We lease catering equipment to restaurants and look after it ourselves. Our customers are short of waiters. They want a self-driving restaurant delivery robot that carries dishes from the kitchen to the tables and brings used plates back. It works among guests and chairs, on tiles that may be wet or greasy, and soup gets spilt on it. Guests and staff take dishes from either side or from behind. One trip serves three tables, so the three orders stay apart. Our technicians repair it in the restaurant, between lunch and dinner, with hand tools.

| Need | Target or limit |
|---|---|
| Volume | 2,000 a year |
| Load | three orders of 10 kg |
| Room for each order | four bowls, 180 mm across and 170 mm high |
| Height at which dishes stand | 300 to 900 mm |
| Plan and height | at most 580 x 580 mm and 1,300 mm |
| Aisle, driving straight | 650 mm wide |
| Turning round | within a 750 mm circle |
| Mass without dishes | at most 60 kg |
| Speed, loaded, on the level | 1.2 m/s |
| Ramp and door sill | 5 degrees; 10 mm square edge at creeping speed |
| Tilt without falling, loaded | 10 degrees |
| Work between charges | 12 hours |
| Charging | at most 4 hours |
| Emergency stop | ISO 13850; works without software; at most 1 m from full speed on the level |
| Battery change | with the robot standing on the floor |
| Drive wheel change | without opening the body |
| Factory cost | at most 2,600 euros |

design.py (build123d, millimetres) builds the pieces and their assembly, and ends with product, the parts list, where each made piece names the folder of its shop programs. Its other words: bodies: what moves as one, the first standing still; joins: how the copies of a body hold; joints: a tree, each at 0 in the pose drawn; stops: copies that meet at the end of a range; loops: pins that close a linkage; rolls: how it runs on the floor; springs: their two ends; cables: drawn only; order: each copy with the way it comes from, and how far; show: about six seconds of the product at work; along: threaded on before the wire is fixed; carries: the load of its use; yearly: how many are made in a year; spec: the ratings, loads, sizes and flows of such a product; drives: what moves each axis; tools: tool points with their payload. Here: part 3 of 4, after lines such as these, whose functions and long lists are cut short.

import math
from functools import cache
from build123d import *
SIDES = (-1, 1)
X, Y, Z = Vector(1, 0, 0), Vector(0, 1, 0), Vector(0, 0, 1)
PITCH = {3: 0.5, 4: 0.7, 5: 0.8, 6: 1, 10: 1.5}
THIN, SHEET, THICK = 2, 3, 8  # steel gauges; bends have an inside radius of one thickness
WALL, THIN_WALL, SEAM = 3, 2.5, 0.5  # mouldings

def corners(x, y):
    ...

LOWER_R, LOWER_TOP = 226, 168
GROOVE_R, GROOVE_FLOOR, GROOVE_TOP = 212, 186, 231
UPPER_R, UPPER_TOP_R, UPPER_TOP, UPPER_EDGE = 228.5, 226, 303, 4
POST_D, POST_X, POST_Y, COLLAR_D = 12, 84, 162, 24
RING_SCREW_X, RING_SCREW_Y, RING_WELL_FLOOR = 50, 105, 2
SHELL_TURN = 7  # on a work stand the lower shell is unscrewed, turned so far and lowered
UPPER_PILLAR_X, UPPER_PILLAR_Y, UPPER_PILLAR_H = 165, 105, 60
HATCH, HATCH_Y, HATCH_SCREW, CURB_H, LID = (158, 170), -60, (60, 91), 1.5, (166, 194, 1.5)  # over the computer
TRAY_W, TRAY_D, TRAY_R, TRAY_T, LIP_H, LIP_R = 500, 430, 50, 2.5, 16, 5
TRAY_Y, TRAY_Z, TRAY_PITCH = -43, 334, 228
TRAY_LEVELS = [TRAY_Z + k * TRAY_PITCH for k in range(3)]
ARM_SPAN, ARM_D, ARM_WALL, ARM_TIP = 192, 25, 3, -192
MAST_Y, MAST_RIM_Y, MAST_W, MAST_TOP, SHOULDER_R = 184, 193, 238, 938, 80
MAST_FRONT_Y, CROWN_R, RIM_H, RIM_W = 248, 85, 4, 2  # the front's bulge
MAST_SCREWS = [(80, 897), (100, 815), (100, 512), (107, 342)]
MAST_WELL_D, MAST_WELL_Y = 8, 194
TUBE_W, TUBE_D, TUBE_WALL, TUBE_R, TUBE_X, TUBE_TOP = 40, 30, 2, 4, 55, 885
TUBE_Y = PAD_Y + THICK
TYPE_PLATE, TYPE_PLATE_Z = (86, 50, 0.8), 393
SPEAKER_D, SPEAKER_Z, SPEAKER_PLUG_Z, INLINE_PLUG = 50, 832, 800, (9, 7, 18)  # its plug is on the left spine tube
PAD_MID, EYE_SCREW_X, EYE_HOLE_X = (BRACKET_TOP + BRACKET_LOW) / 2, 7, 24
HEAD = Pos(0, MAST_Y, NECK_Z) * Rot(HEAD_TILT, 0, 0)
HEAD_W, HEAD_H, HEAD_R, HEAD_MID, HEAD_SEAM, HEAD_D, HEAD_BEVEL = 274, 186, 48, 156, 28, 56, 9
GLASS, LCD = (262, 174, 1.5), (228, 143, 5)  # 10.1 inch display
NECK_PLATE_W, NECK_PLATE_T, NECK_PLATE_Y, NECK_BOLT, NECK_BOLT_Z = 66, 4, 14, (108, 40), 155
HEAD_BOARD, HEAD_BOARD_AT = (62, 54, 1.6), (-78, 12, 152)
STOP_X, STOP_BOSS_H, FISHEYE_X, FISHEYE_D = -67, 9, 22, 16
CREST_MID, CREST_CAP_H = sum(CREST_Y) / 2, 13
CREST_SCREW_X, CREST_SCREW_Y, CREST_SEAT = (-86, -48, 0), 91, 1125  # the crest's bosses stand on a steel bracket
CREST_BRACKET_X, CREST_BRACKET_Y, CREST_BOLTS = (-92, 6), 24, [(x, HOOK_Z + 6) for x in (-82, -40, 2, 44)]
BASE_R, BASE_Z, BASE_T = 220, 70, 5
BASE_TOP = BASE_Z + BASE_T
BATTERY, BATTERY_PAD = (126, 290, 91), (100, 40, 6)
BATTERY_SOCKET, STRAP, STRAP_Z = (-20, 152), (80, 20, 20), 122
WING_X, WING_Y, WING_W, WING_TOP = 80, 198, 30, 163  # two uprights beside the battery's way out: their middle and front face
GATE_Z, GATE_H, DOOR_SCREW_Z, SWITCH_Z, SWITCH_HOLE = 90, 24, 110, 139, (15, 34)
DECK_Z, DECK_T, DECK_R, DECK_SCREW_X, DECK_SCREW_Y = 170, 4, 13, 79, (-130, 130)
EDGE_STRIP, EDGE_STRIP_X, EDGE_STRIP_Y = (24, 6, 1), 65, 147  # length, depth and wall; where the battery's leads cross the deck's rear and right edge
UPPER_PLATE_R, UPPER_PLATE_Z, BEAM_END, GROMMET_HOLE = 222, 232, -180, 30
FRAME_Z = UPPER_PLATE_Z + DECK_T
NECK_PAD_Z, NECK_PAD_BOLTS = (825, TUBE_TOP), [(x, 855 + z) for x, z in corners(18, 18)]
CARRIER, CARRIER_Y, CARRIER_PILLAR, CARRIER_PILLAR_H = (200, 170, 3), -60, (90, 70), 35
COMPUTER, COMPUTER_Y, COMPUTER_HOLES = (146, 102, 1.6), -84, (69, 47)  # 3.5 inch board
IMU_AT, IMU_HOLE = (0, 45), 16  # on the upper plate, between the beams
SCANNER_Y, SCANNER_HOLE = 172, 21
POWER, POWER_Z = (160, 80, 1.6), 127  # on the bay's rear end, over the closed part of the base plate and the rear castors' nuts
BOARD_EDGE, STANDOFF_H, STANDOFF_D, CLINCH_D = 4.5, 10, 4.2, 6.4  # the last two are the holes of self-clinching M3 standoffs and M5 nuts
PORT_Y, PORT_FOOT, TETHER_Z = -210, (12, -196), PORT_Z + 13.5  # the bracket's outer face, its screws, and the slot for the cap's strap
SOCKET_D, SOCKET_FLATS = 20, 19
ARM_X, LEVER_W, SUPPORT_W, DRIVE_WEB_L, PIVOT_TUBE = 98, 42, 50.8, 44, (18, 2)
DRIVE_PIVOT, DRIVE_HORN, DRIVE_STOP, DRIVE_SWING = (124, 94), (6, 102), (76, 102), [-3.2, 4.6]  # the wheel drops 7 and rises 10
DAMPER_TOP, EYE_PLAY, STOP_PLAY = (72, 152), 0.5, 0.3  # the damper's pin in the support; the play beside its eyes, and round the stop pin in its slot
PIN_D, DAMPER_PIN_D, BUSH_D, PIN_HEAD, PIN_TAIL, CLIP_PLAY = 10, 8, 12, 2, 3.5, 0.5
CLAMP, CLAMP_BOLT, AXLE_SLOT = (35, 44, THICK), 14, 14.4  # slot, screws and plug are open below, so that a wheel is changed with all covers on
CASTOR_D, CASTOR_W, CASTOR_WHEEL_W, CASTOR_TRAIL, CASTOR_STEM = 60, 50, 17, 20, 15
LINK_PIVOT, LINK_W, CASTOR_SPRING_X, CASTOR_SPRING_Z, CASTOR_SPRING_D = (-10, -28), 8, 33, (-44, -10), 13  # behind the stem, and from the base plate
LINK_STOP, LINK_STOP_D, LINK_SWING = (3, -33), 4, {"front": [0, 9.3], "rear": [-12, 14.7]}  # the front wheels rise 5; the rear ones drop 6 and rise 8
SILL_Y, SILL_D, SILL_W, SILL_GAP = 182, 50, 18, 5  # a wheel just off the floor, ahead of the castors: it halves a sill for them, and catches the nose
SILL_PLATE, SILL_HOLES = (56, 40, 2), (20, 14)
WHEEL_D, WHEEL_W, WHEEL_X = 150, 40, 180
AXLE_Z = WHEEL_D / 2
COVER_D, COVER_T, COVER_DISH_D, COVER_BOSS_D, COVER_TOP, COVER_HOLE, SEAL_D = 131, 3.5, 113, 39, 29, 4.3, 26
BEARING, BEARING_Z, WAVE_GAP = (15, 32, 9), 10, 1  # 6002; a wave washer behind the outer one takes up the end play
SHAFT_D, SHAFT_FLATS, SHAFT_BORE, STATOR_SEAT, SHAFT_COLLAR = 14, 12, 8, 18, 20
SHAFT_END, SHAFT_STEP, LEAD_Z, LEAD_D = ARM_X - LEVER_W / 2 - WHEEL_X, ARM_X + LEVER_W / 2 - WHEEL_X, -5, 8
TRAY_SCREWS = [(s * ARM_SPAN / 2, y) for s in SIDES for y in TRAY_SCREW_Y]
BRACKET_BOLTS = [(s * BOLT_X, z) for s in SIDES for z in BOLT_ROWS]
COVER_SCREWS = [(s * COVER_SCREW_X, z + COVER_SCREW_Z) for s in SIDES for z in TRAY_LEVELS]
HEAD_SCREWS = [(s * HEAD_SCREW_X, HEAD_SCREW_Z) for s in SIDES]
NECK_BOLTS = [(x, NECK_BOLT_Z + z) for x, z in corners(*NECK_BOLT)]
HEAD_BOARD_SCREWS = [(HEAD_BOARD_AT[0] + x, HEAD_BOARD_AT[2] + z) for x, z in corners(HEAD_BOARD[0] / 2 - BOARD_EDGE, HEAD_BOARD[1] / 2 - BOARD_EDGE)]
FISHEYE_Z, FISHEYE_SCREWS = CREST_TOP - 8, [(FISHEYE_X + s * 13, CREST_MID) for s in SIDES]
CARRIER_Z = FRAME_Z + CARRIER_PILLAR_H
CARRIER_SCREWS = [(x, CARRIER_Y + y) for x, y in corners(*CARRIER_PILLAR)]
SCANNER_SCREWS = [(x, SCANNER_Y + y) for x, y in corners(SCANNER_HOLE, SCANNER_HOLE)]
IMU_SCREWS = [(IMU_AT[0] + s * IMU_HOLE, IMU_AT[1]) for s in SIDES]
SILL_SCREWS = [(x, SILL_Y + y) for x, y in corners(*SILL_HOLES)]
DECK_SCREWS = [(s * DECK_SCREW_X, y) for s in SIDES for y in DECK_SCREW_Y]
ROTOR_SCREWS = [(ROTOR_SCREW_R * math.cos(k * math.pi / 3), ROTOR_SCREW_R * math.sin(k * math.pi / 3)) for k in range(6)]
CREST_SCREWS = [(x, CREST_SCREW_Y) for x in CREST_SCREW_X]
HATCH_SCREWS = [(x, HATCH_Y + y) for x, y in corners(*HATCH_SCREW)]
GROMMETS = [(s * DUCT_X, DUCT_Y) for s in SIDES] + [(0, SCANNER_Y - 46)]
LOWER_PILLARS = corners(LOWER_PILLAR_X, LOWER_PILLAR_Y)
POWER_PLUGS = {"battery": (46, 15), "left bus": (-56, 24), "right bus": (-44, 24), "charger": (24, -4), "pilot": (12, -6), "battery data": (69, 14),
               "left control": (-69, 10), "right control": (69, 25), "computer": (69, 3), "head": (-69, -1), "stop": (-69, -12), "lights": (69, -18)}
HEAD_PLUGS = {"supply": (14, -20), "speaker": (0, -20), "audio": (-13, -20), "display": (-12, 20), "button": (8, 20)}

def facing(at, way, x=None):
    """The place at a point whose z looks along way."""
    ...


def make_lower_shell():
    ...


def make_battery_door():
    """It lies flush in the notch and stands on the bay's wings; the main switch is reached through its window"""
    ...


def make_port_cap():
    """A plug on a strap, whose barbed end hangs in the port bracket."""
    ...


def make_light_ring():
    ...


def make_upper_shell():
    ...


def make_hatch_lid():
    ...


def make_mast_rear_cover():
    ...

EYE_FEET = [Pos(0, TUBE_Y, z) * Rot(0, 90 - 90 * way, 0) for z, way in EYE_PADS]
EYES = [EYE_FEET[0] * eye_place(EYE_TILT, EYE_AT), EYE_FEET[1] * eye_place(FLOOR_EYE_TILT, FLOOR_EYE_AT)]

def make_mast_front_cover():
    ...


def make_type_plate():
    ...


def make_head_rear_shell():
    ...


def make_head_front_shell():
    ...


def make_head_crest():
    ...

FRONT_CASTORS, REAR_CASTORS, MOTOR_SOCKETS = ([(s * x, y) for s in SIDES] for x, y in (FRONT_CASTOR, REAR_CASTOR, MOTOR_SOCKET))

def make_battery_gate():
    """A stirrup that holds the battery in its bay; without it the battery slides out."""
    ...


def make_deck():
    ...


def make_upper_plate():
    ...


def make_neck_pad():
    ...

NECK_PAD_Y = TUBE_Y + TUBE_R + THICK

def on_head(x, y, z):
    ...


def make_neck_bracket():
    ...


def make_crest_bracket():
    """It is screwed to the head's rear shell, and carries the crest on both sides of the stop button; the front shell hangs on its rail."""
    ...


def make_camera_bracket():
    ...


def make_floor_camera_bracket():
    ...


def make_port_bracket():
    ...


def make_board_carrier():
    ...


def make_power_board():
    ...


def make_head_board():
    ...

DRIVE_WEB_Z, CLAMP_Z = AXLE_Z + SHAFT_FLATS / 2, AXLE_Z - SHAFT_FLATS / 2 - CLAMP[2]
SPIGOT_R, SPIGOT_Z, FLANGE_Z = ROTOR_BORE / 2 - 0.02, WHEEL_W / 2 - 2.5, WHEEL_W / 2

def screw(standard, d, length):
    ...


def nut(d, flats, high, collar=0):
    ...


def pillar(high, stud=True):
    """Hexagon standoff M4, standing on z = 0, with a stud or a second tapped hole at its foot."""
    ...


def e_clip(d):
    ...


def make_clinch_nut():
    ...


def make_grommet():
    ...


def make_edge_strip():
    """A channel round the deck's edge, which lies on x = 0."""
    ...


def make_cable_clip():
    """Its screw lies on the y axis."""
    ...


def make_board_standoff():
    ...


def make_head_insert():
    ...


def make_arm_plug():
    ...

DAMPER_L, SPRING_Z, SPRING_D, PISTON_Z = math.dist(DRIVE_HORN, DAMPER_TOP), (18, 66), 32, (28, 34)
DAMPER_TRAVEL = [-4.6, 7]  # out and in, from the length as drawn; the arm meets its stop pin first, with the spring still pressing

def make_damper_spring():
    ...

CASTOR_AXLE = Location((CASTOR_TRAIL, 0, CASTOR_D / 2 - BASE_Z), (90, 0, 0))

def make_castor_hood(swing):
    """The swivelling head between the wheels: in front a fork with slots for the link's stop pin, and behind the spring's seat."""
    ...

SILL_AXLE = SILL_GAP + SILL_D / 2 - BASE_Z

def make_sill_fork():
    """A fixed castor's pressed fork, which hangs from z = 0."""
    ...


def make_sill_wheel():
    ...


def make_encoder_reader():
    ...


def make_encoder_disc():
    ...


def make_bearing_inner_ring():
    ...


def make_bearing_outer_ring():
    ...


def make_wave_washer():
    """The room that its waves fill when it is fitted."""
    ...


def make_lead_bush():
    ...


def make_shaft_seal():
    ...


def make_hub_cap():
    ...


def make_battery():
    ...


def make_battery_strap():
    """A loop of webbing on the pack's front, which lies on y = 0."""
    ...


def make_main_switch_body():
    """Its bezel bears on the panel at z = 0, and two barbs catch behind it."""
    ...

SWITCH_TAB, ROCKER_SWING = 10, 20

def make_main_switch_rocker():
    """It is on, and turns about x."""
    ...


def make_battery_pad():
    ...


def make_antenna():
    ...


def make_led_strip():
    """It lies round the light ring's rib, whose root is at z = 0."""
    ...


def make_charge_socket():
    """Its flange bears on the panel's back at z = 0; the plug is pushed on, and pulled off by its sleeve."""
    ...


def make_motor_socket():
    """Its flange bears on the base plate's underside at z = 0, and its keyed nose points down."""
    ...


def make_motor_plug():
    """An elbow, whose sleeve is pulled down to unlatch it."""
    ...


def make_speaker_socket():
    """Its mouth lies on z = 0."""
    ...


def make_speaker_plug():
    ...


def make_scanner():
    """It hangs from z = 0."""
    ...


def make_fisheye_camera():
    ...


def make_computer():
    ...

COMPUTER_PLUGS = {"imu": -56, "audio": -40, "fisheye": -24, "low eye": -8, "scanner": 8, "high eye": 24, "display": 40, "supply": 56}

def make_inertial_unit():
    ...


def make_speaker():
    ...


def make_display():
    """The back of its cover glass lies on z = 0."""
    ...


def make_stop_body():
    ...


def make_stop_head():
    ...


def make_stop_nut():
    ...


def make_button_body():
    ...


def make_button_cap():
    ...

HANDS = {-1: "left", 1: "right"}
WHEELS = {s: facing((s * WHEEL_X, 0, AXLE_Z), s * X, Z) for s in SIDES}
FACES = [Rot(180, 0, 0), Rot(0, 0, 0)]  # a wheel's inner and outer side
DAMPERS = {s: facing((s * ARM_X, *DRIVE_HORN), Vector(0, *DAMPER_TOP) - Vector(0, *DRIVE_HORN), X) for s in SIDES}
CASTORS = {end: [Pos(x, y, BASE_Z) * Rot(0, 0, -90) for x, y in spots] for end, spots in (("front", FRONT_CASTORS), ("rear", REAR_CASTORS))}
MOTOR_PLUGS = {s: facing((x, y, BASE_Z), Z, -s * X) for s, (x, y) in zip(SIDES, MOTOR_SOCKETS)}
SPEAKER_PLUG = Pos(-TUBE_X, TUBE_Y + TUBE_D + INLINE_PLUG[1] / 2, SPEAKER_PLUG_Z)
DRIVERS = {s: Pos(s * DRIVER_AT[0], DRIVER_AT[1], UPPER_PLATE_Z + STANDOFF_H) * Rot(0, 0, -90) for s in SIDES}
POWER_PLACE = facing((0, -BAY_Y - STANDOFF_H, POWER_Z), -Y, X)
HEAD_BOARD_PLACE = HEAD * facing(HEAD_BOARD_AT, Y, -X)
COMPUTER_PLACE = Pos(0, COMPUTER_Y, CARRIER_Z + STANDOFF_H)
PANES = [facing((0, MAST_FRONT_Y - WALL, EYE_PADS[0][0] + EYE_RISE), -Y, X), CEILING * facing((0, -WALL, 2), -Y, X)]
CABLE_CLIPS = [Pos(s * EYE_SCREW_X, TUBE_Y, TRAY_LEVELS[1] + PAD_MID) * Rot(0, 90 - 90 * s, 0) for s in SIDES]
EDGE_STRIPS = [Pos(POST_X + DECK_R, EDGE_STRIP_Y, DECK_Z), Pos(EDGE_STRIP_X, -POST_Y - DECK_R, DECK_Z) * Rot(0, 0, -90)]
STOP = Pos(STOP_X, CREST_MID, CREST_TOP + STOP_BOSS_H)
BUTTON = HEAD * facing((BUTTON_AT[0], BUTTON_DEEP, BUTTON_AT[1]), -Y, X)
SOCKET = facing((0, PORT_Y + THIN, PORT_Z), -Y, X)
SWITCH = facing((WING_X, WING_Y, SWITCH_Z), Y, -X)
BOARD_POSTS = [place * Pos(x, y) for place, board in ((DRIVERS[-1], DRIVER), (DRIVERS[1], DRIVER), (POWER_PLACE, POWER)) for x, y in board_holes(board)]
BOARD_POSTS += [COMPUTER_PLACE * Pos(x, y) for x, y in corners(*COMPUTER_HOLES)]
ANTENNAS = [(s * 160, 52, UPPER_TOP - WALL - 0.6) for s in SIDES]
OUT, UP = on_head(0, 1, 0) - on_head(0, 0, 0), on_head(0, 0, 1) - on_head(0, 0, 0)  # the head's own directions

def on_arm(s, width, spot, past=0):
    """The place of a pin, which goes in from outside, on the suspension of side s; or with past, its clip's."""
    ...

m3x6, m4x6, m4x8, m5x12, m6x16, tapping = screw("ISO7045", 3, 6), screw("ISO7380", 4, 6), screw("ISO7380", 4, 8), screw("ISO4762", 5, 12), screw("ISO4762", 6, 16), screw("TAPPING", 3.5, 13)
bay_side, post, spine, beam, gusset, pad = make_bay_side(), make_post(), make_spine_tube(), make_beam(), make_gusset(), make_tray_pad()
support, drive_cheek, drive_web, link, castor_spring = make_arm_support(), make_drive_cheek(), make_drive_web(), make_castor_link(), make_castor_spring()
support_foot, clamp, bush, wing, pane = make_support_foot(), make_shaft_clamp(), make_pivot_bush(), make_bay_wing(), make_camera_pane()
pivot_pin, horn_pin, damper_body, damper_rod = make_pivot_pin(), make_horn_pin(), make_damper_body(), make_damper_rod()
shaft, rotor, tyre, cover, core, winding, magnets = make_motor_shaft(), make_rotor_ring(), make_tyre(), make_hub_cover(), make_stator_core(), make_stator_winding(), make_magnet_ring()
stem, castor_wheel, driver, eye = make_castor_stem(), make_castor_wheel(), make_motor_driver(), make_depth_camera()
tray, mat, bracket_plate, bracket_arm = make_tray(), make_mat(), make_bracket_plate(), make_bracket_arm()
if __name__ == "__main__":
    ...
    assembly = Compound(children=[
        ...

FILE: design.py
        *[on_arm(s, LEVER_W, DRIVE_HORN, LEVER_W + CLIP_PLAY + 0.02) * e_clip(DAMPER_PIN_D) for s in SIDES],  # Horn clip
        *[DAMPERS[s] * damper_body for s in SIDES],  # Damper body
        *[DAMPERS[s] * damper_rod for s in SIDES],  # Damper rod
        *[DAMPERS[s] * Pos(0, 0, SPRING_Z[0]) * make_damper_spring() for s in SIDES],  # Damper spring
        *[Pos(s * ARM_X, 0, CLAMP_Z) * clamp for s in SIDES],  # Shaft clamp
        *[facing((s * ARM_X, t * CLAMP_BOLT, CLAMP_Z), -Z) * screw("ISO4762", 6, 30) for s in SIDES for t in SIDES],  # Clamp screw
        *[WHEELS[s] * shaft for s in SIDES],  # Motor shaft
        *[WHEELS[s] * mouth * make_lead_bush() for s in SIDES for mouth in (facing((SHAFT_COLLAR / 2, 0, LEAD_Z), X), facing((0, 0, SHAFT_END), -Z))],  # Lead bush
        *[WHEELS[s] * core for s in SIDES],  # Stator core
        *[WHEELS[s] * winding for s in SIDES],  # Stator winding
        *[WHEELS[s] * make_encoder_reader() for s in SIDES],  # Encoder reader
        *[WHEELS[s] * make_encoder_disc() for s in SIDES],  # Encoder disc
        *[WHEELS[s] * magnets for s in SIDES],  # Magnet ring
        *[WHEELS[s] * rotor for s in SIDES],  # Rotor ring
        *[WHEELS[s] * tyre for s in SIDES],  # Tyre
        *[WHEELS[s] * face * cover for s in SIDES for face in FACES],  # Hub cover
        *[WHEELS[s] * face * Pos(0, 0, BEARING_Z) * make_bearing_inner_ring() for s in SIDES for face in FACES],  # Bearing inner ring
        *[WHEELS[s] * face * Pos(0, 0, BEARING_Z) * make_bearing_outer_ring() for s in SIDES for face in FACES],  # Bearing outer ring
        *[WHEELS[s] * make_wave_washer() for s in SIDES],  # Wave washer
        *[WHEELS[s] * face * Pos(x, y, FLANGE_Z + COVER_T) * screw("ISO7380", 4, 12) for s in SIDES for face in FACES for x, y in ROTOR_SCREWS],  # Hub screw
        *[WHEELS[s] * FACES[0] * Pos(0, 0, COVER_TOP - 7) * make_shaft_seal() for s in SIDES],  # Shaft seal
        *[WHEELS[s] * Pos(0, 0, COVER_TOP - 7) * make_hub_cap() for s in SIDES],  # Hub cap
        *[MOTOR_PLUGS[s] * make_motor_socket() for s in SIDES],  # Motor socket
        *[MOTOR_PLUGS[s] * Pos(0, 0, BASE_T) * nut(SOCKET_D, 23, 2) for s in SIDES],  # Motor socket nut
        *[MOTOR_PLUGS[s] * make_motor_plug() for s in SIDES],  # Motor plug
        *[place * stem for place in CASTORS["front"]],  # Front castor stem
        *[place * make_castor_hood(LINK_SWING["front"]) for place in CASTORS["front"]],  # Front castor hood
        *[place * link for place in CASTORS["front"]],  # Front castor link
        *[place * Pos(CASTOR_SPRING_X, 0, CASTOR_SPRING_Z[0]) * castor_spring for place in CASTORS["front"]],  # Front castor spring
        *[place * CASTOR_AXLE * face * castor_wheel for place in CASTORS["front"] for face in FACES],  # Front castor wheel
        *[place * stem for place in CASTORS["rear"]],  # Rear castor stem
        *[place * make_castor_hood(LINK_SWING["rear"]) for place in CASTORS["rear"]],  # Rear castor hood
        *[place * link for place in CASTORS["rear"]],  # Rear castor link
        *[place * Pos(CASTOR_SPRING_X, 0, CASTOR_SPRING_Z[0]) * castor_spring for place in CASTORS["rear"]],  # Rear castor spring
        *[place * CASTOR_AXLE * face * castor_wheel for place in CASTORS["rear"] for face in FACES],  # Rear castor wheel
        *[Pos(x, y, BASE_TOP) * nut(10, 16, 5.5, 3) for x, y in FRONT_CASTORS + REAR_CASTORS],  # Castor nut
        Pos(0, SILL_Y, BASE_Z) * make_sill_fork(),  # Sill fork-1
        facing((0, SILL_Y, BASE_Z + SILL_AXLE), X) * make_sill_wheel(),  # Sill wheel-1
        *[facing((x, y, BASE_Z - SILL_PLATE[2]), -Z) * m4x6 for x, y in SILL_SCREWS],  # Sill screw
        *[DRIVERS[s] * driver for s in SIDES],  # Motor driver
        POWER_PLACE * make_power_board(),  # Power board-1
        *[place * Pos(0, 0, -STANDOFF_H) * make_board_standoff() for place in BOARD_POSTS],  # Board standoff
        *[place * Pos(0, 0, POWER[2]) * m3x6 for place in BOARD_POSTS],  # Board screw
        make_port_bracket(),  # Port bracket-1
        *[Pos(s * PORT_FOOT[0], PORT_FOOT[1], BASE_TOP + THIN) * m4x6 for s in SIDES],  # Port screw
        SOCKET * make_charge_socket(),  # Charge socket-1
        SOCKET * Pos(0, 0, THIN) * nut(SOCKET_D, 23, 2),  # Socket nut-1
        make_port_cap(),  # Port cap-1
        Pos(0, 0, BASE_TOP) * make_battery(),  # Battery-1
        Pos(0, BATTERY[1] / 2, STRAP_Z) * make_battery_strap(),  # Battery strap-1
        *[Pos(0, s * 72, DECK_Z - BATTERY_PAD[2]) * make_battery_pad() for s in SIDES],  # Battery pad
        make_battery_gate(),  # Battery gate-1
        *[facing((s * WING_X, WING_Y - SHEET, GATE_Z), -Y) * make_clinch_nut() for s in SIDES],  # Gate nut
        *[facing((s * WING_X, WING_Y + THIN, GATE_Z), Y) * screw("ISO7380", 5, 10) for s in SIDES],  # Gate screw
        SWITCH * make_main_switch_body(),  # Main switch body-1
        SWITCH * make_main_switch_rocker(),  # Main switch rocker-1
        make_battery_door(),  # Battery door-1
        *[facing((s * WING_X, WING_Y + THIN_WALL, DOOR_SCREW_Z), Y) * m4x8 for s in SIDES],  # Door screw
        Pos(0, 0, DECK_Z) * make_deck(),  # Deck-1
        *[place * make_edge_strip() for place in EDGE_STRIPS],  # Edge strip
        *[Pos(x, y, DECK_Z + DECK_T) * screw("ISO7380", 5, 10) for x, y in DECK_SCREWS],  # Deck screw
        *[Pos(x, y, DECK_Z + DECK_T) * post for x, y in corners(POST_X, POST_Y)],  # Post
        *[facing((x, y, z), way) * m6x16 for z, way in ((DECK_Z, -Z), (FRAME_Z, Z)) for x, y in corners(POST_X, POST_Y)],  # Post screw
        *[Pos(x, y, BASE_TOP) * pillar(LOWER_TOP - WALL - BASE_TOP, stud=False) for x, y in LOWER_PILLARS],  # Lower pillar
        *[facing((x, y, BASE_Z), -Z) * screw("ISO7380", 4, 12) for x, y in LOWER_PILLARS],  # Pillar screw
        make_lower_shell(),  # Lower shell-1
        *[Pos(x, y, LOWER_TOP) * m4x8 for x, y in LOWER_PILLARS],  # Lower shell screw
        Pos(0, 0, GROOVE_FLOOR - WALL) * make_led_strip(),  # LED strip-1
        make_light_ring(),  # Light ring-1
        *[Pos(x, y, DECK_Z + DECK_T + RING_WELL_FLOOR) * m4x6 for x, y in corners(RING_SCREW_X, RING_SCREW_Y)],  # Ring screw
        Pos(0, 0, UPPER_PLATE_Z) * make_upper_plate(),  # Upper plate-1
        *[Pos(x, y, UPPER_PLATE_Z) * make_grommet() for x, y in GROMMETS],  # Grommet
        *[Pos(s * TUBE_X, TUBE_Y + TUBE_D / 2, FRAME_Z) * spine for s in SIDES],  # Spine tube
        *[facing((s * TUBE_X, BEAM_END, FRAME_Z + TUBE_D / 2), Y, X) * beam for s in SIDES],  # Beam
        *[Pos(s * (TUBE_X - TUBE_W / 2 - SHEET / 2), 0, FRAME_Z) * gusset for s in SIDES],  # Gusset
        *[Pos(0, 0, z) * pad for z in TRAY_LEVELS],  # Tray pad
        make_neck_pad(),  # Neck pad-1
        Pos(0, SCANNER_Y, UPPER_PLATE_Z) * make_scanner(),  # Laser scanner-1
        *[Pos(x, y, FRAME_Z) * screw("ISO4762", 3, 10) for x, y in SCANNER_SCREWS],  # Scanner screw

        *[Pos(x, y, FRAME_Z) * pillar(CARRIER_PILLAR_H) for x, y in CARRIER_SCREWS],  # Carrier pillar
        Pos(0, 0, CARRIER_Z) * make_board_carrier(),  # Board carrier-1
        *[Pos(x, y, CARRIER_Z + CARRIER[2]) * m4x8 for x, y in CARRIER_SCREWS],  # Carrier screw
        COMPUTER_PLACE * make_computer(),  # Computer-1
        Pos(*IMU_AT, FRAME_Z) * make_inertial_unit(),  # Inertial unit-1
        *[Pos(x, y, FRAME_Z + 2) * m3x6 for x, y in IMU_SCREWS],  # Inertial unit screw
        *[Pos(x, y, FRAME_Z) * pillar(UPPER_PILLAR_H) for x, y in corners(UPPER_PILLAR_X, UPPER_PILLAR_Y)],  # Upper pillar
        make_upper_shell(),  # Upper shell-1
        *[Pos(at) * make_antenna() for at in ANTENNAS],  # Antenna
        *[Pos(x, y, FRAME_Z + UPPER_PILLAR_H + WALL) * m4x8 for x, y in corners(UPPER_PILLAR_X, UPPER_PILLAR_Y)],  # Upper shell screw
        Pos(0, HATCH_Y, UPPER_TOP + CURB_H) * make_hatch_lid(),  # Hatch lid-1
        *[Pos(x, y, UPPER_TOP + CURB_H + LID[2]) * screw("TAPPING", 2.9, 9.5) for x, y in HATCH_SCREWS],  # Hatch screw
        make_mast_rear_cover(),  # Mast rear cover-1
        *[facing((x, TUBE_Y - THIN_WALL, z), -Y) * screw("TAPPING", 3.5, 9.5) for x, z in COVER_SCREWS],  # Spine screw
        facing((0, MAST_Y, TYPE_PLATE_Z), -Y, X) * make_type_plate(),  # Type plate-1
        make_mast_front_cover(),  # Mast front cover-1
        *[facing((s * x, MAST_WELL_Y, z), -Y) * tapping for x, z in MAST_SCREWS for s in SIDES],  # Mast screw
        facing((0, MAST_FRONT_Y - WALL, SPEAKER_Z), Y) * make_speaker(),  # Speaker-1
        SPEAKER_PLUG * make_speaker_socket(),  # Speaker socket-1
        SPEAKER_PLUG * make_speaker_plug(),  # Speaker plug-1
        *[place * pane for place in PANES],  # Camera pane
        EYE_FEET[0] * make_camera_bracket(),  # Camera bracket-1
        EYE_FEET[1] * make_floor_camera_bracket(),  # Floor camera bracket-1
        *[foot * facing((s * EYE_SCREW_X, THIN, 0), Y) * m4x8 for foot in EYE_FEET for s in SIDES],  # Camera bracket screw
        *[place * eye for place in EYES],  # Depth camera
        *[place * facing((s * EYE_HOLE_X, -THIN, 0), -Y) * m3x6 for place in EYES for s in SIDES],  # Camera screw
        *[place * make_cable_clip() for place in CABLE_CLIPS],  # Cable clip
        *[place * facing((0, 2, 0), Y) * m4x8 for place in CABLE_CLIPS],  # Clip screw
        *[Pos(0, 0, z) * bracket_plate for z in TRAY_LEVELS],  # Bracket plate
        *[Pos(s * ARM_SPAN / 2, 0, z - ARM_D / 2) * bracket_arm for z in TRAY_LEVELS for s in SIDES],  # Bracket arm
        *[facing((s * ARM_SPAN / 2, ARM_TIP, z - ARM_D / 2), -Y) * make_arm_plug() for z in TRAY_LEVELS for s in SIDES],  # Arm plug
        *[facing((x, TUBE_Y, level + z), Y) * m6x16 for level in TRAY_LEVELS for x, z in BRACKET_BOLTS],  # Bracket screw
        *[Pos(0, TRAY_Y, z) * tray for z in TRAY_LEVELS],  # Tray
        *[Pos(x, y, z + TRAY_T) * screw("ISO10642", 3, 8) for z in TRAY_LEVELS for x, y in TRAY_SCREWS],  # Tray screw
        *[Pos(0, TRAY_Y, z + TRAY_T) * mat for z in TRAY_LEVELS],  # Mat
        make_neck_bracket(),  # Neck bracket-1
        *[facing((x, NECK_PAD_Y + NECK_PLATE_T, z), Y) * m5x12 for x, z in NECK_PAD_BOLTS],  # Neck screw
        HEAD * make_head_rear_shell(),  # Head rear shell-1
        *[HEAD * facing((x, NECK_PLATE_Y, z), Y) * make_head_insert() for x, z in NECK_BOLTS],  # Head insert
        *[HEAD * facing((x, NECK_PLATE_Y + NECK_PLATE_T, z), Y) * m5x12 for x, z in NECK_BOLTS],  # Head screw
        BUTTON * make_button_body(),  # Power button body-1
        BUTTON * make_button_cap(),  # Power button cap-1
        BUTTON * Pos(0, 0, -5) * nut(12, 14, 3),  # Power button nut-1
        HEAD_BOARD_PLACE * make_head_board(),  # Head board-1
        *[HEAD * facing((x, HEAD_BOARD_AT[1] + HEAD_BOARD[2], z), Y) * screw("TAPPING", 2.9, 9.5) for x, z in HEAD_BOARD_SCREWS],  # Head board screw
        make_head_crest(),  # Head crest-1
        make_crest_bracket(),  # Crest bracket-1
        *[facing((x, y, CREST_SEAT - THIN), -Z) * screw("TAPPING", 2.9, 9.5) for x, y in CREST_SCREWS],  # Crest screw
        *[HEAD * facing((x, CREST_BRACKET_Y + THIN, z), Y) * tapping for x, z in CREST_BOLTS],  # Crest bracket screw
        STOP * make_stop_body(),  # Stop button body-1
        STOP * make_stop_head(),  # Stop button head-1
        STOP * Pos(0, 0, -6) * make_stop_nut(),  # Stop button nut-1
        Pos(FISHEYE_X, CREST_MID, FISHEYE_Z) * make_fisheye_camera(),  # Fisheye camera-1
        *[facing((x, y, FISHEYE_Z - 1.6), -Z) * screw("TAPPING", 2.2, 6.5) for x, y in FISHEYE_SCREWS],  # Fisheye screw
        HEAD * make_head_front_shell(),  # Head front shell-1
        *[HEAD * facing((x, HEAD_SEAM + THIN_WALL, z), Y) * tapping for x, z in HEAD_SCREWS],  # Head shell screw
        HEAD * facing((0, HEAD_D - GLASS[2], HEAD_MID), Y, -X) * make_display(),  # Display-1
    ])


# ---------------------------------------------------------------- product


def copies(name, count, batch=0):
    """The names of count copies; batch picks the first count of them, the second count, and so on."""
    return [f"{name}-{batch * count + k + 1}" for k in range(count)]


def made(name, material, finish, **more):
    return {name: {"folder": name.lower().replace(" ", "_"), "material": material, "finish": finish, **more}}


def bought(name, what, material=None, finish=None, grams=None, **more):
    return {name: {"bought": what, **({"material": material, "finish": finish, "grams": grams} if material else {}), **more}}


def thread(male, d, start, end, pitch=None):
    return {"male": male, "d": d, "pitch": pitch or PITCH[d], "from": list(start), "to": list(end)}


def standoff(name, high, stud=True):
    what = f"male-female hexagon standoff M4 x {high} + 6" if stud else f"female-female hexagon standoff M4 x {high}"
    return bought(name, f"{what}, 7 across flats, steel", "zinc steel", "zinc steel", round(0.32 * high),
                  threads=[thread(stud, 4, (0, 0, 0), (0, 0, -6 if stud else 10)), thread(False, 4, (0, 0, high), (0, 0, high - 10))])


STEEL, STRONG_STEEL, FRAME_PAINT, BLACK, WHITE = "mild steel S235", "structural steel S355", "dark grey paint", "#18181a plastic", "#f2f0ea plastic"
CASTOR = "sprung swivel castor with two 60 mm wheels on a trailing link, polyurethane treads and an M10 x 15 stem, 50 kg"
CASTOR_KINDS = {"front": f"{CASTOR}, hard spring 20 N/mm and 39.2 mm free (at the wheels 150 N of preload, 5 mm of travel)",
                "rear": f"{CASTOR}, soft spring 1.7 N/mm and 44.6 mm free (at the wheels 14 mm of travel, the last 2.5 on a rubber buffer)"}
SILL_CASTOR = "fixed castor 50 x 18, polyurethane tread, 65 mm high, plate 56 x 40, 50 kg"
DAMPER = "coil-over spring damper, 83 mm eye to eye, 11.6 mm stroke, eyes bushed 8 x 35.5 and 10 x 44.3, progressive spring 60 N/mm (a quarter of that over its first 3.7 mm) and 53.5 mm free, damping 2.5 N s/mm"
MOTOR_CONNECTOR = "sealed push-pull connector, 3 poles of 20 A and 8 signal poles, M20 panel socket with flats and keyed elbow plug"
SPEAKER_CONNECTOR = "keyed in-line connector with a latch, 2 poles, 3 A, on an adhesive base"
BATTERY_PACK = "LiFePO4 battery pack 25.6 V 25 Ah, with 50 A protection board, charge gauge on CAN, thermistor and pull strap"
MAIN_SWITCH = "rocker switch with thermal circuit breaker, 1 pole, 40 A, 32 V DC, snaps into 15 x 34"
MOTOR = "frameless outer-rotor motor 116 x 20, 24 V 150 W, 20 poles, 3.5 N m rated, 7 N m peak, 0.4 ohm between leads, Hall sensors and thermistor"
STOP_BUTTON, POWER_BUTTON = "emergency stop button 16 mm, 28 mm head, twist release, 2 NC", "stainless power button, M12 barrel, momentary switch, 2 A"
ENCODER, CHARGE_SOCKET = "optical encoder kit 48 mm, 1024 lines, 5 V", "round push-pull charging socket, 2 poles and pilot pin, M20 barrel with flats, 10 A"
PIECES = {}
for entry in [
    *[made(name, STEEL, FRAME_PAINT) for name in ("Base plate", "Bay side", "Bay end", "Bay wing", "Upper plate", "Spine tube", "Beam", "Gusset", "Tray pad", "Neck pad")],
    *[made(name, STEEL, "zinc steel") for name in ("Deck", "Battery gate", "Arm support", "Support foot", "Pivot tube", "Camera bracket", "Floor camera bracket", "Crest bracket", "Port bracket")],
    *[made(name, STRONG_STEEL, "zinc steel") for name in ("Drive cheek", "Drive web", "Shaft clamp", "Neck bracket")],
    *[made(name, "steel C45", "blackened steel") for name in ("Pivot pin", "Horn pin", "Motor shaft")],
    made("Rotor ring", STEEL, "zinc steel"), made("Hub cover", "aluminium A380", "aluminium"), made("Tyre", "rubber NBR", "black rubber"),
    made("Post", "free-cutting steel 11SMnPb30", "nickel"), made("Board carrier", "aluminium 5052-H32", "aluminium"), made("Type plate", "aluminium 5052-H32", "aluminium"),
    made("Bracket plate", STRONG_STEEL, "black paint"), made("Bracket arm", STEEL, "black paint"), made("Tray", "aluminium 5052-H32", "#1c1c1c paint"), made("Mat", "silicone", "#222222 rubber"),
    made("Lower shell", "ABS", WHITE), made("Battery door", "ABS", WHITE), made("Camera pane", "acrylic", "clear"), made("Upper shell", "ABS", WHITE), made("Light ring", "PC", "#1f7dff plastic"), made("Port cap", "silicone", WHITE),
    made("Hatch lid", "aluminium 5052-H32", "#f2f0ea paint"), made("Mast rear cover", "ABS", BLACK), made("Mast front cover", "ABS", WHITE),
    *[made(name, "PC-ABS", BLACK) for name in ("Head rear shell", "Head front shell", "Head crest")],
    *[made(name, "FR4", "green") for name in ("Motor driver", "Power board", "Head board")],
    bought("Damper body", DAMPER, "aluminium", "black paint", 70), bought("Damper rod", DAMPER, "steel", "chrome", 75), bought("Damper spring", DAMPER, "spring steel", "red paint", 90),
    bought("Stator core", MOTOR, "electrical steel", "steel", 540), bought("Stator winding", MOTOR, "copper", "copper", 260), bought("Magnet ring", MOTOR, "neodymium", "nickel", 290),
    bought("Encoder reader", ENCODER, "pbt", "black plastic", 3), bought("Encoder disc", ENCODER, "stainless steel 304", "stainless steel", 8),
    bought("Bearing inner ring", "BEARING 6002"), bought("Bearing outer ring", "BEARING 6002"),
    bought("Wave washer", "wave spring washer 15.3 x 20.4, 2 mm free, 120 N when pressed to 1 mm", "spring steel", "blackened steel", 0.4),
    bought("Shaft seal", "rotary shaft seal 15 x 26 x 7, type A, nbr", "rubber NBR", "black rubber", 4), bought("Hub cap", "end cap seal 26 x 7, nbr", "rubber NBR", "black rubber", 4),
    bought("Lead bush", "insulating cable bush for an 8 mm hole", "pa6", "black plastic", 0.1),
    bought("Grommet", "rubber grommet for a 30 mm hole in 4 mm plate, bore 24", "rubber NBR", "black rubber", 2.5),
    bought("Edge strip", "self-adhesive edge strip for 4 mm plate, cut to 24 mm", "pa6", "black plastic", 0.4),
    bought("Cable clip", "P-clip 20 for an M4 screw", "pa6", "black plastic", 1.5),
    bought("Pivot bush", "flanged plain bush 10 x 12 x 4, flange 18, plastic", "filled pa6 with solid lubricant", "dark grey plastic", 0.5),
    *[entry for end, kind in CASTOR_KINDS.items() for name in [f"{end.capitalize()} castor"] for entry in (
        bought(f"{name} stem", kind, "zinc steel", "zinc steel", 22, threads=[thread(True, 10, (0, 0, 0), (0, 0, CASTOR_STEM))]),
        bought(f"{name} hood", kind, "aluminium", "black paint", 35), bought(f"{name} link", kind, "zinc steel", "zinc steel", 50),
        bought(f"{name} spring", kind, "spring steel", "zinc steel", 6), bought(f"{name} wheel", kind, "pa6", "dark grey plastic", 28))],
    bought("Castor nut", "low nylon-insert hexagon nut M10, 16 across flats, 8.5 high", "zinc steel", "zinc steel", 7, threads=[thread(False, 10, (0, 0, 0), (0, 0, 5.5))]),
    bought("Sill fork", SILL_CASTOR, "zinc steel", "zinc steel", 95), bought("Sill wheel", SILL_CASTOR, "pa6", "black plastic", 32),
    bought("Motor socket", MOTOR_CONNECTOR, "brass, nickel plated, and pa6", "nickel", 18, threads=[thread(True, SOCKET_D, (0, 0, 0), (0, 0, 11), 1)]),
    bought("Motor socket nut", MOTOR_CONNECTOR, "brass, nickel plated", "nickel", 2.4, threads=[thread(False, SOCKET_D, (0, 0, 0), (0, 0, 2), 1)]),
    bought("Motor plug", MOTOR_CONNECTOR, "pa6", "black plastic", 14),
    bought("Speaker socket", SPEAKER_CONNECTOR, "pa6", "black plastic", 1), bought("Speaker plug", SPEAKER_CONNECTOR, "pa6", "black plastic", 0.8),
    bought("Battery", BATTERY_PACK, "cells in shrink sleeve", "#2596be plastic", 6300), bought("Battery strap", BATTERY_PACK, "webbing", "black fabric", 4),
    bought("Main switch body", MAIN_SWITCH, "pa6", "black plastic", 20), bought("Main switch rocker", MAIN_SWITCH, "pa6", "red plastic", 2),
    bought("Battery pad", "self-adhesive foam pad 100 x 40 x 6", "foam", "black foam", 3),
    bought("Charge socket", CHARGE_SOCKET, "zinc alloy, nickel plated", "nickel", 19, threads=[thread(True, SOCKET_D, (0, 0, 0), (0, 0, 13), 1)]),
    bought("Socket nut", CHARGE_SOCKET, "brass, nickel plated", "nickel", 2.4, threads=[thread(False, SOCKET_D, (0, 0, 0), (0, 0, 2), 1)]),
    bought("LED strip", "self-adhesive LED strip, 8 mm wide, blue, 12 V 5 W", "flexible circuit", "#6fb4ff plastic", 25),
    bought("Laser scanner", "2D laser scanner, 905 nm, 25 m, USB 5 V 2 W", "aluminium and pc", "black plastic", 150, threads=[thread(False, 3, (x, y, 0), (x, y, -7)) for x, y in corners(SCANNER_HOLE, SCANNER_HOLE)]),
    bought("Depth camera", "depth camera 58 x 46 degrees, USB 5 V 2 W", "aluminium", "black plastic", 30, threads=[thread(False, 3, (s * EYE_HOLE_X, 0, 0), (s * EYE_HOLE_X, 6, 0)) for s in SIDES]),
    bought("Fisheye camera", "fisheye camera module, USB 5 V 1 W", "glass and pc", "#30343c plastic", 12),
    bought("Computer", "3.5 inch single-board computer with heat sink, Wi-Fi, 4G and CAN, 12 V 12 W", "aluminium", "#39434a paint", 320),
    bought("Inertial unit", "inertial measuring unit, USB 5 V 0.3 W", "aluminium", "red paint", 20), bought("Antenna", "self-adhesive antenna 60 x 18 for Wi-Fi and 4G", "flexible circuit", "black plastic", 2),
    bought("Speaker", "loudspeaker 50 x 16, 8 ohm, 2 W", "zinc steel", "black paint", 35), bought("Display", "10.1 inch touch display with cover glass and controller, 12 V 5 W", "glass", "#0a0c10 plastic", 400),
    bought("Stop button body", STOP_BUTTON, "pa6", "chrome", 10, threads=[thread(True, 16, (0, 0, -9.5), (0, 0, 0), 1)]), bought("Stop button head", STOP_BUTTON, "pa6", "red plastic", 6),
    bought("Stop button nut", STOP_BUTTON, "pa6", "grey plastic", 1.5, threads=[thread(False, 16, (0, 0, 0), (0, 0, 4), 1)]),
    bought("Power button body", POWER_BUTTON, "stainless steel 304", "stainless steel", 5, threads=[thread(True, 12, (0, 0, 0), (0, 0, -12), 0.75)]),
    bought("Power button cap", POWER_BUTTON, "stainless steel 304", "stainless steel", 0.8),
    bought("Power button nut", POWER_BUTTON, "nickel brass", "nickel", 1.1, threads=[thread(False, 12, (0, 0, 0), (0, 0, 3), 0.75)]),
    bought("Arm plug", "soft round tube plug 25, for a wall of 3", "TPE", "black rubber", 3),
    standoff("Lower pillar", LOWER_TOP - WALL - BASE_TOP, stud=False), standoff("Upper pillar", UPPER_PILLAR_H), standoff("Carrier pillar", CARRIER_PILLAR_H),
    *[bought(name, what) for what, names in {
        "CLINCH M5": ["Deck nut", "Gate nut"], "STANDOFF M3x10": ["Board standoff"], "INSERT M5x8": ["Head insert"], "DIN6799 8": ["Pivot clip"], "DIN6799 6": ["Horn clip"],
        "ISO4762 M6x30": ["Clamp screw"], "ISO4762 M6x16": ["Post screw", "Bracket screw"],
        "ISO4762 M5x12": ["Neck screw", "Head screw"], "ISO4762 M3x10": ["Scanner screw"], "ISO7380 M6x12": ["Support screw"], "ISO7380 M5x10": ["Deck screw", "Gate screw"], "ISO7380 M4x12": ["Hub screw", "Pillar screw"],
        "ISO7380 M4x8": ["Lower shell screw", "Upper shell screw", "Carrier screw", "Camera bracket screw", "Clip screw", "Door screw"], "ISO7380 M4x6": ["Port screw", "Ring screw", "Sill screw"],
        "ISO7045 M3x6": ["Board screw", "Inertial unit screw", "Camera screw"], "ISO10642 M3x8": ["Tray screw"], "TAPPING 3.5x13": ["Mast screw", "Head shell screw", "Crest bracket screw"],
        "TAPPING 3.5x9.5": ["Spine screw"], "TAPPING 2.9x9.5": ["Head board screw", "Hatch screw", "Crest screw"], "TAPPING 2.2x6.5": ["Fisheye screw"]}.items() for name in names],
]:
    PIECES.update(entry)

BODIES, JOINS, JOINTS, STOPS, LOOPS, SPRINGS, DRIVES, ORDER = {"frame": ["Base plate-1"]}, [], [], [], [], [], [], []


def put(names, way=None, travel=30, **more):
    return {"put": [names] if isinstance(names, str) else names, **({"from": list(way), "travel": travel} if way is not None else {}), **more}


def group(name, *steps):
    return {"group": name, "steps": list(steps)}


def joint(name, kind, on, members, at, axis, **more):
    BODIES[name] = members
    JOINTS.append({"name": name, "type": kind, "on": on, "moves": name, "at": list(at), "axis": list(axis), **more})


# Machine screws carry a thread-locking patch. The clamp screws are tightened to 4 N m.
# The chassis is MIG welded, and its standoffs and nuts are pressed in after coating.
JOINS += [[wall, "Base plate-1", "weld"] for wall in copies("Bay side", 2) + copies("Bay wing", 2) + ["Bay end-1"]] + [["Bay end-1", side, "weld"] for side in copies("Bay side", 2)]
JOINS += [[n, wall, "press"] for k, wall in enumerate(copies("Bay side", 2)) for n in copies("Deck nut", 2, k)] + [[n, wall, "press"] for n, wall in zip(copies("Gate nut", 2), copies("Bay wing", 2))]
JOINS += [[post, wall, "press"] for k, wall in enumerate(("Upper plate-1", "Upper plate-1", "Bay end-1", "Board carrier-1")) for post in copies("Board standoff", 4, k)]
ORDER += [put("Base plate-1"), put(copies("Bay side", 2) + copies("Bay wing", 2), Z), put("Bay end-1", Z, 100), *[put(copies("Deck nut", 2, k), path=[[0, 0, -5], [s * 30, 0, 0]]) for k, s in enumerate(SIDES)],
          put(copies("Gate nut", 2), -Y, 15), put(copies("Board standoff", 4, 2), Y, 15)]

for k, s in enumerate(SIDES):
    hand, out, x = HANDS[s], s * X, s * ARM_X
    one, two = (lambda name: f"{name}-{k + 1}"), (lambda name: copies(name, 2, k))
    covers, inner, outer, drive_cheeks, bushes = two("Hub cover"), two("Bearing inner ring"), two("Bearing outer ring"), two("Drive cheek"), two("Pivot bush")
    pins, pin_clips = copies("Pivot pin", 3, k), copies("Pivot clip", 3, k)
    joint(f"{hand} drive arm", "hinge", "frame", [one("Drive web"), *drive_cheeks, one("Pivot tube"), *bushes, one("Horn pin"), one("Horn clip"), one("Shaft clamp"), *two("Clamp screw"), one("Motor shaft"),
          *two("Lead bush"), one("Stator core"), one("Stator winding"), one("Encoder reader"), one("Wave washer"), *inner], (x, *DRIVE_PIVOT), -X, range=DRIVE_SWING, holds_by="load")  # it follows the floor
    joint(f"{hand} wheel", "hinge", f"{hand} drive arm", [one("Rotor ring"), one("Tyre"), one("Magnet ring"), one("Encoder disc"), one("Shaft seal"), one("Hub cap"), *covers, *outer,
          *copies("Hub screw", 12, k)], (s * WHEEL_X, 0, AXLE_Z), -X)
    seats = [list((DAMPERS[s] * Pos(0, 0, z)).position) for z in SPRING_Z]
    joint(f"{hand} damper", "hinge", f"{hand} drive arm", [one("Damper body"), one("Damper spring")], (x, *DRIVE_HORN), X)
    joint(f"{hand} damper rod", "slide", f"{hand} damper", [one("Damper rod")], (x, *DRIVE_HORN), -DAMPERS[s].z_axis.direction, range=DAMPER_TRAVEL)
    LOOPS.append({"between": [f"{hand} damper rod", "frame"], "at": [x, *DAMPER_TOP], "axis": list(X)})
    SPRINGS.append({"copy": one("Damper spring"), "from": [f"{hand} damper", seats[0]], "to": [f"{hand} damper rod", seats[1]]})
    STOPS += [{"joint": f"{hand} drive arm", "at": angle, "between": [drive_cheeks[0], pins[1]]} for angle in DRIVE_SWING]
    DRIVES.append({"joint": f"{hand} wheel", "by": [one("Stator core"), one("Magnet ring")], "rated": 3.5, "peak": 7, "speed": 920, "brake": False})  # 1.2 m/s
    JOINS += [[one("Stator core"), one("Motor shaft"), "press"], [one("Encoder reader"), one("Stator core"), "glue"], [one("Encoder disc"), covers[0], "glue"],
              [one("Magnet ring"), one("Rotor ring"), "glue"], [one("Tyre"), one("Rotor ring"), "overmould"], [one("Shaft seal"), covers[0], "press"], [one("Hub cap"), covers[1], "press"],
              *[[b, one("Motor shaft"), "glue"] for b in two("Lead bush")],  # the bore is potted round bushes and leads; the potting isn't drawn
              *[[r, c, "press"] for r, c in zip(outer, covers)],
              *[[c, one(name), "weld"] for c in drive_cheeks for name in ("Drive web", "Pivot tube")],
              *[[b, c, "press"] for b, c in zip(bushes, drive_cheeks)], *[[c, one("Support foot"), "weld"] for c in two("Arm support")],
              *[[c, p, "snap"] for c, p in zip([*pin_clips, one("Horn clip")], [*pins, one("Horn pin")])]]
    ORDER += [
        # The bearings go into their covers first. The inner one guides the rotor along the shaft before the magnets reach the stator.
        group(f"{hand} inner cover", put(covers[0]), put([inner[0], outer[0]], out, 15), put(one("Encoder disc"), out, 15)),
        group(f"{hand} outer cover", put(covers[1]), put([inner[1], outer[1]], -out, 15), put(one("Hub cap"), out, 15)),
        group(f"{hand} rotor", put(one("Rotor ring")), put(one("Tyre"), out, 50), put(one("Magnet ring"), out, 50), put(f"@{hand} inner cover", -out, 30), put(copies("Hub screw", 6, 2 * k), -out, 20)),
        group(f"{hand} hub motor", put(one("Motor shaft")), put(two("Lead bush")[0], Z, 10), put(two("Lead bush")[1], -out, 10),
              put([one("Stator core"), one("Stator winding")], out, 40), put(one("Encoder reader"), -out, 110), put(f"@{hand} rotor", -out, 130), put(one("Wave washer"), out, 20),
              put(f"@{hand} outer cover", out, 20), put(copies("Hub screw", 6, 2 * k + 1), out, 20), put(one("Shaft seal"), -out, 90)),
        group(f"{hand} drive lever", put(drive_cheeks[0]), put([one("Drive web"), one("Pivot tube")], X), put(drive_cheeks[1], X), put(bushes[0], -X, 10), put(bushes[1], X, 10)),
        group(f"{hand} suspension", put(one("Support foot")), put(two("Arm support"), Z), put(f"@{hand} drive lever", Z, 110),
              put([one("Damper body"), one("Damper rod"), one("Damper spring")], Z, 80), put([*pins, one("Horn pin")], out, 60), put([*pin_clips, one("Horn clip")], Y, 20)),
        put(f"@{hand} suspension", out, 150), put(copies("Support screw", 4, k), -Z, 30), put(one("Motor socket"), -Z), put(one("Motor socket nut"), Z, 20)]

for end, places in CASTORS.items():
    kind = f"{end.capitalize()} castor"
    for k, (place, hand) in enumerate(zip(places, HANDS.values())):
        name, (stem_name, hood_name, link_name, spring_name) = f"{end} {hand} castor", (f"{kind} {part}-{k + 1}" for part in ("stem", "hood", "link", "spring"))
        joint(name, "hinge", "frame", [hood_name, spring_name], place.position, Z)
        joint(f"{name} link", "hinge", name, [link_name], (place * Pos(LINK_PIVOT[0], 0, LINK_PIVOT[1])).position, -X, range=LINK_SWING[end], holds_by="load")
        STOPS += [{"joint": f"{name} link", "at": angle, "between": [link_name, hood_name]} for angle in LINK_SWING[end]]
        lower, upper = (list((place * Pos(CASTOR_SPRING_X, 0, z)).position) for z in CASTOR_SPRING_Z)
        SPRINGS.append({"copy": spring_name, "from": [f"{name} link", lower], "to": [name, upper]})
        for i, wheel in enumerate(copies(f"{kind} wheel", 2, k)):
            joint(f"{name} wheel {i + 1}", "hinge", f"{name} link", [wheel], (place * CASTOR_AXLE).position, -X)
        ORDER += [put([stem_name, hood_name, link_name, spring_name, *copies(f"{kind} wheel", 2, k)], -Z, 30)]
joint("sill wheel", "hinge", "frame", ["Sill wheel-1"], (0, SILL_Y, BASE_Z + SILL_AXLE), -X)
ORDER += [*[put(n, path=[[0, 0, 20], [s * 150, 0, 0]]) for n, s in zip(copies("Castor nut", 4), 2 * SIDES)], put(["Sill fork-1", "Sill wheel-1"], -Z), put(copies("Sill screw", 4), -Z, 70)]

joint("main switch", "hinge", "frame", ["Main switch rocker-1"], SWITCH.position, X, range=[0, ROCKER_SWING])
joint("stop button", "slide", "frame", ["Stop button head-1"], STOP.position, -Z, range=[0, 4])
joint("power button", "slide", "frame", ["Power button cap-1"], BUTTON.position, OUT, range=[0, 1.5])

# The upper frame and the tray brackets are MIG welded.
for spine_name, beam_name, gusset_name in zip(copies("Spine tube", 2), copies("Beam", 2), copies("Gusset", 2)):
    JOINS += [[a, b, "weld"] for a, b in ((spine_name, "Upper plate-1"), (beam_name, "Upper plate-1"), (beam_name, spine_name), (gusset_name, beam_name), (gusset_name, spine_name))]
    JOINS += [[pad_name, spine_name, "weld"] for pad_name in copies("Tray pad", 3) + ["Neck pad-1"]]
JOINS += [[arm, f"Bracket plate-{k // 2 + 1}", "weld"] for k, arm in enumerate(copies("Bracket arm", 6))] + [[a, b, "press"] for a, b in zip(copies("Arm plug", 6), copies("Bracket arm", 6))]
JOINS += [[a, b, "rests"] for a, b in zip(copies("Mat", 3), copies("Tray", 3))] + [[a, "Upper plate-1", "snap"] for a in copies("Grommet", 3)]
JOINS += [[insert, "Head rear shell-1", "press"] for insert in copies("Head insert", 4)]  # the inserts are knurled and melted in
JOINS += [[a, "Deck-1", "glue"] for a in copies("Battery pad", 2) + copies("Edge strip", 2)] + [[a, "Upper shell-1", "glue"] for a in copies("Antenna", 2)]
JOINS += [[a, "Mast front cover-1", "glue"] for a in copies("Camera pane", 2)] + [["Main switch body-1", "Bay wing-2", "snap"], ["Battery strap-1", "Battery-1", "glue"]]
JOINS += [["Port cap-1", "Port bracket-1", "snap"], ["LED strip-1", "Light ring-1", "glue"], ["Type plate-1", "Mast rear cover-1", "glue"], ["Speaker-1", "Mast front cover-1", "glue"],
          ["Speaker socket-1", "Spine tube-1", "glue"], ["Display-1", "Head front shell-1", "glue"]]


def tray_bracket(k):
    return [group(f"bracket {k + 1}", put(f"Bracket plate-{k + 1}"), put(copies("Bracket arm", 2, k), -Y), put(copies("Arm plug", 2, k), -Y)),
            put(f"@bracket {k + 1}", path=[[0, 0, 25], [0, -60, 0]]), put(copies("Bracket screw", 4, k), Y, 60)]


ORDER += [
    put("Power board-1", -Y), put(copies("Board screw", 4, 2), -Y), put(["Main switch body-1", "Main switch rocker-1"], Y, 50),
    group("port", put("Port bracket-1"), put("Charge socket-1", Y), put("Socket nut-1", -Y)), put("@port", -Y, 50), put(copies("Port screw", 2), Z, 100),
    group("deck", put("Deck-1"), put(copies("Post", 4), Z), put(copies("Post screw", 4), -Z), put(copies("Battery pad", 2), -Z), put("Edge strip-1", X), put("Edge strip-2", -Y)),
    put("@deck", Z), put(copies("Deck screw", 4), Z),
    group("lit ring", put("Light ring-1"), put("LED strip-1", -Z)), put("@lit ring", Z, 80), put(copies("Ring screw", 4), Z),
    group("upper frame", put("Upper plate-1"), put(copies("Spine tube", 2), Z), put(copies("Beam", 2), Z, 40), put(copies("Gusset", 2), Y, 130), put(copies("Tray pad", 3), -Y), put("Neck pad-1", Z, 70),
          put(copies("Board standoff", 8), -Z), put(copies("Grommet", 3), Z, 50), put("Laser scanner-1", -Z), put(copies("Scanner screw", 4), Z, 20)),
    put("@upper frame", Z, 60), put(copies("Post screw", 4, 1), Z), put(copies("Carrier pillar", 4) + copies("Upper pillar", 4), Z),
    put(copies("Motor driver", 2), Z, 70), put(copies("Board screw", 8), Z), put("Inertial unit-1", Z, 50), put(copies("Inertial unit screw", 2), Z, 50),
    group("carrier", put("Board carrier-1"), put(copies("Board standoff", 4, 3), -Z)),
    put("@carrier", Z), put(copies("Carrier screw", 4), Z),
    put("Mast rear cover-1", -Y), put(copies("Spine screw", 6), -Y), put("Type plate-1", -Y),
    *tray_bracket(1), *tray_bracket(2),
    *[step for k, bracket in enumerate(("Camera bracket-1", "Floor camera bracket-1")) for way in [EYES[k].y_axis.direction] for step in (
        group(f"eye {k + 1}", put(bracket), put(f"Depth camera-{k + 1}", way), put(copies("Camera screw", 2, k), -way, 15)),
        put(f"@eye {k + 1}", Y, 50), put(copies("Camera bracket screw", 2, k), Y, 60))],
    put(copies("Cable clip", 2), Y, 40), put(copies("Clip screw", 2), Y, 40), put("Neck bracket-1", Y, 130), put(copies("Neck screw", 4), Y),
    group("head back", put("Head rear shell-1"), put(copies("Head insert", 4), OUT), put(["Power button body-1", "Power button cap-1"], -OUT), put("Power button nut-1", OUT),
          put("Head board-1", OUT), put(copies("Head board screw", 4), OUT)),
    put("@head back", -OUT, 60), put(copies("Head screw", 4), OUT),
    group("crest", put("Head crest-1"), put(["Stop button body-1", "Stop button head-1"], Z, 40), put("Stop button nut-1", -Z, 40), put("Fisheye camera-1", -Z), put(copies("Fisheye screw", 2), -Z),
          put("Crest bracket-1", -Z), put(copies("Crest screw", 3), -Z)),
    put("@crest", Z, 50), put(copies("Crest bracket screw", 4), OUT),
    group("face", put("Head front shell-1"), put("Display-1", OUT)), put("@face", path=[list(UP * -5), list(OUT * 40)]), put(copies("Head shell screw", 2), OUT, 40),
    group("drum top", put("Upper shell-1"), put(copies("Antenna", 2), -Z, 80)), put("@drum top", path=[[0, 0, 80], [0, -450, 0]]), put(copies("Upper shell screw", 4), Z), *tray_bracket(0),
    # The speaker is plugged in while its cover is held off on the lead's loop.
    put("Speaker socket-1", Y), put("Speaker plug-1", -Z, 15),
    group("mast front", put("Mast front cover-1"), put(["Speaker-1", *copies("Camera pane", 2)], -Y, 60)), put("@mast front", Y, 70), put(copies("Mast screw", 8), -Y),
    # What is changed in service goes in last.
    *[put(names, path=[[0, 0, 80], [0, -400, 0]]) for names in ("Computer-1", copies("Board screw", 4, 3), "Hatch lid-1", copies("Hatch screw", 4))],
    group("skirt", put("Lower shell-1"), put(copies("Lower pillar", 4), -Z, 150), put(copies("Lower shell screw", 4), Z)),
    put("@skirt", path=[[0, 0, -90], [0, -10, -90]], turn={"at": [0, 0, 0], "axis": list(Z), "angle": SHELL_TURN}), put(copies("Pillar screw", 4), -Z, 60), put("Port cap-1", -Y, 50),
    *[put(f"@{hand} hub motor", -Z, 160) for hand in HANDS.values()], put(copies("Shaft clamp", 2), -Z, 70), put(copies("Clamp screw", 4), -Z, 70), put(copies("Motor plug", 2), -Z, 60),
    put(["Battery-1", "Battery strap-1"], Y, 400), put("Battery gate-1", Y, 100), put(copies("Gate screw", 2), Y, 50), put("Battery door-1", Y, 50), put(copies("Door screw", 2), Y, 50),
    *[step for k in range(3) for step in (put(f"Tray-{k + 1}", path=[[0, 0, 10], [0, -450, 0]]), put(copies("Tray screw", 6, k), path=[[0, 0, 30], [0, -450, 0]]), put(f"Mat-{k + 1}", path=[[0, 0, 20], [0, -450, 0]]))],
]

# Electrics
# 25.6 V, 40 A: the battery, with its own protection, is plugged in behind the door. Its plus goes through the main switch, which is also its breaker, to the power board (6 mm2).
# A data lead brings its charge gauge and its thermistor; its plug is a PH, and so fits none of the XH sockets that carry 12 V.
# Charger, 29.2 V, 8 A: by the socket, a 10 A fuse and two diodes. Its plug bridges the pilot pin to minus, and so keeps both drive relays open.
# Bus, 25.6 V, 2 x 17 A at the most (a motor at 7 N m and full speed takes 10 A of it): through two 40 A relays in series to both motor drivers (4 mm2).
# The first relay charges the drivers through 10 ohms before the second closes; at each start the bus voltage shows a welded contact.
# Stop button: each of its two contacts enables one relay. Either one takes the PERMIT line down within 2 ms, without the help of any controller;
# that shuts the bridges, and some 15 ms later the bus is open and the motors are shorted. The controllers only read these lines, through 100 k.
# Without PERMIT or without power, each driver's two relays short its motor. That brakes the robot with about 170 N for each m/s: it can be pushed by hand,
# and loaded on a 5 degree ramp it creeps at 0.3 m/s. There is no friction brake.
# 12 V, 3.5 A, from the power board behind a 5 A fuse: computer (1.6 A with its USB loads), head board and display (0.6 A), LED strip (0.4 A), relays (0.2 A).
# 5 V and 3.3 V: each board makes its own. The computer's USB gives 5 V to the scanner, the three cameras and the inertial unit.
# Each hub motor: three phase wires (8 A, 17 A at peak) and one cable for encoder, Hall sensors and thermistor, through its shaft to a plug under the base plate,
# and from that socket up a duct to its driver.
# The drivers measure each phase both ways, ramp the speed at 0.5 m/s2, and burn in a resistor what a full battery won't take back.
# CAN joins the computer, the battery, the power board and both drivers. The power button is an input of the power board.
# The speaker hangs on the head board's amplifier, which takes the computer's line output. Its lead has a plug below the neck, and a loop for the cover's way.
# The display's two leads have loops for the front shell's way.
BEND, CABLES = 3.2, []  # bend radius, in diameters
LANE_Z, NECK_LANE = 174, 23  # the runs beside the deck, and the run in front of the neck bracket


def run(d, *points, body="frame"):
    """The stations of a cable that runs straight from corner to corner and bends at each."""
    points = [Vector(p) for p in points]
    ways = [(b - a).normalized() for a, b in zip(points, points[1:])]
    stations = [(points[0], ways[0])]
    for corner, a, b in zip(points[1:], ways, ways[1:]):
        lead = BEND * d * math.tan(math.radians(a.get_angle(b)) / 2)
        stations += [(corner - a * lead, a), (corner + b * lead, b)]
    return [[body, [round(v, 2) for v in at], [round(v, 3) for v in way]] for at, way in stations + [(points[-1], ways[-1])]]


def cable(d, *points, colour="black", begun=()):
    CABLES.append({"d": d, "finish": f"{colour} rubber", "through": [*begun, *run(d, *points)]})


def at(place, x, y, z):
    return (place * Pos(x, y, z)).position


def plug(place, spot, rise, dx=0, dy=0):
    """Where a lead meets a board, and the corner above it."""
    return [at(place, spot[0] + dx, spot[1] + dy, POWER[2] + high) for high in (0, rise)]


def beside_deck(name, x, y, rise=24, dy=0):
    """From a plug of the power board, up beside the deck and forward to y."""
    start, corner = plug(POWER_PLACE, POWER_PLUGS[name], rise, 0, dy)
    return [start, corner, (x - math.copysign(6, x), corner.Y, corner.Z), (x, -135, LANE_Z), (x, y, LANE_Z)]


def from_computer(name):
    x, y, z = at(COMPUTER_PLACE, COMPUTER_PLUGS[name], COMPUTER[1] / 2 + 1, COMPUTER[2] + 3.5)
    return [(x, y, z), (x, 70, z)]


def up_mast(x, y, z):
    """Between the gussets at the height z, and up between the spine's tubes."""
    return [(x, 125, z), (x, y, z)]

def up_neck(x, lane):
    """From a lane (x, y) of the mast round the neck bracket's knee."""
    knee = on_head(x, NECK_LANE, -26)
    return [(*lane, 780), (x, knee.Y, 815), knee]


def to_head_board(name, x, z):
    end, corner = plug(HEAD_BOARD_PLACE, HEAD_PLUGS[name], 22)
    return [on_head(x, NECK_LANE, z), on_head(end.X, HEAD_BOARD_AT[1] + POWER[2] + 22, z), corner, end]


def over_deck(name, x, out, start, dx=0):
    """From a point beside the main switch out to the side, back along the top of the deck at x, and down to a plug of the power board."""
    (_, y, z), (end, corner), top = start, plug(POWER_PLACE, POWER_PLUGS[name], 29.5, dx), DECK_Z + DECK_T + EDGE_STRIP[2] + 2.5
    turn = min(y, 143 + x - 61)
    return [start, (out, y, z), (out, turn, top), (x, turn, top), (x, corner.Y, top), corner, end]
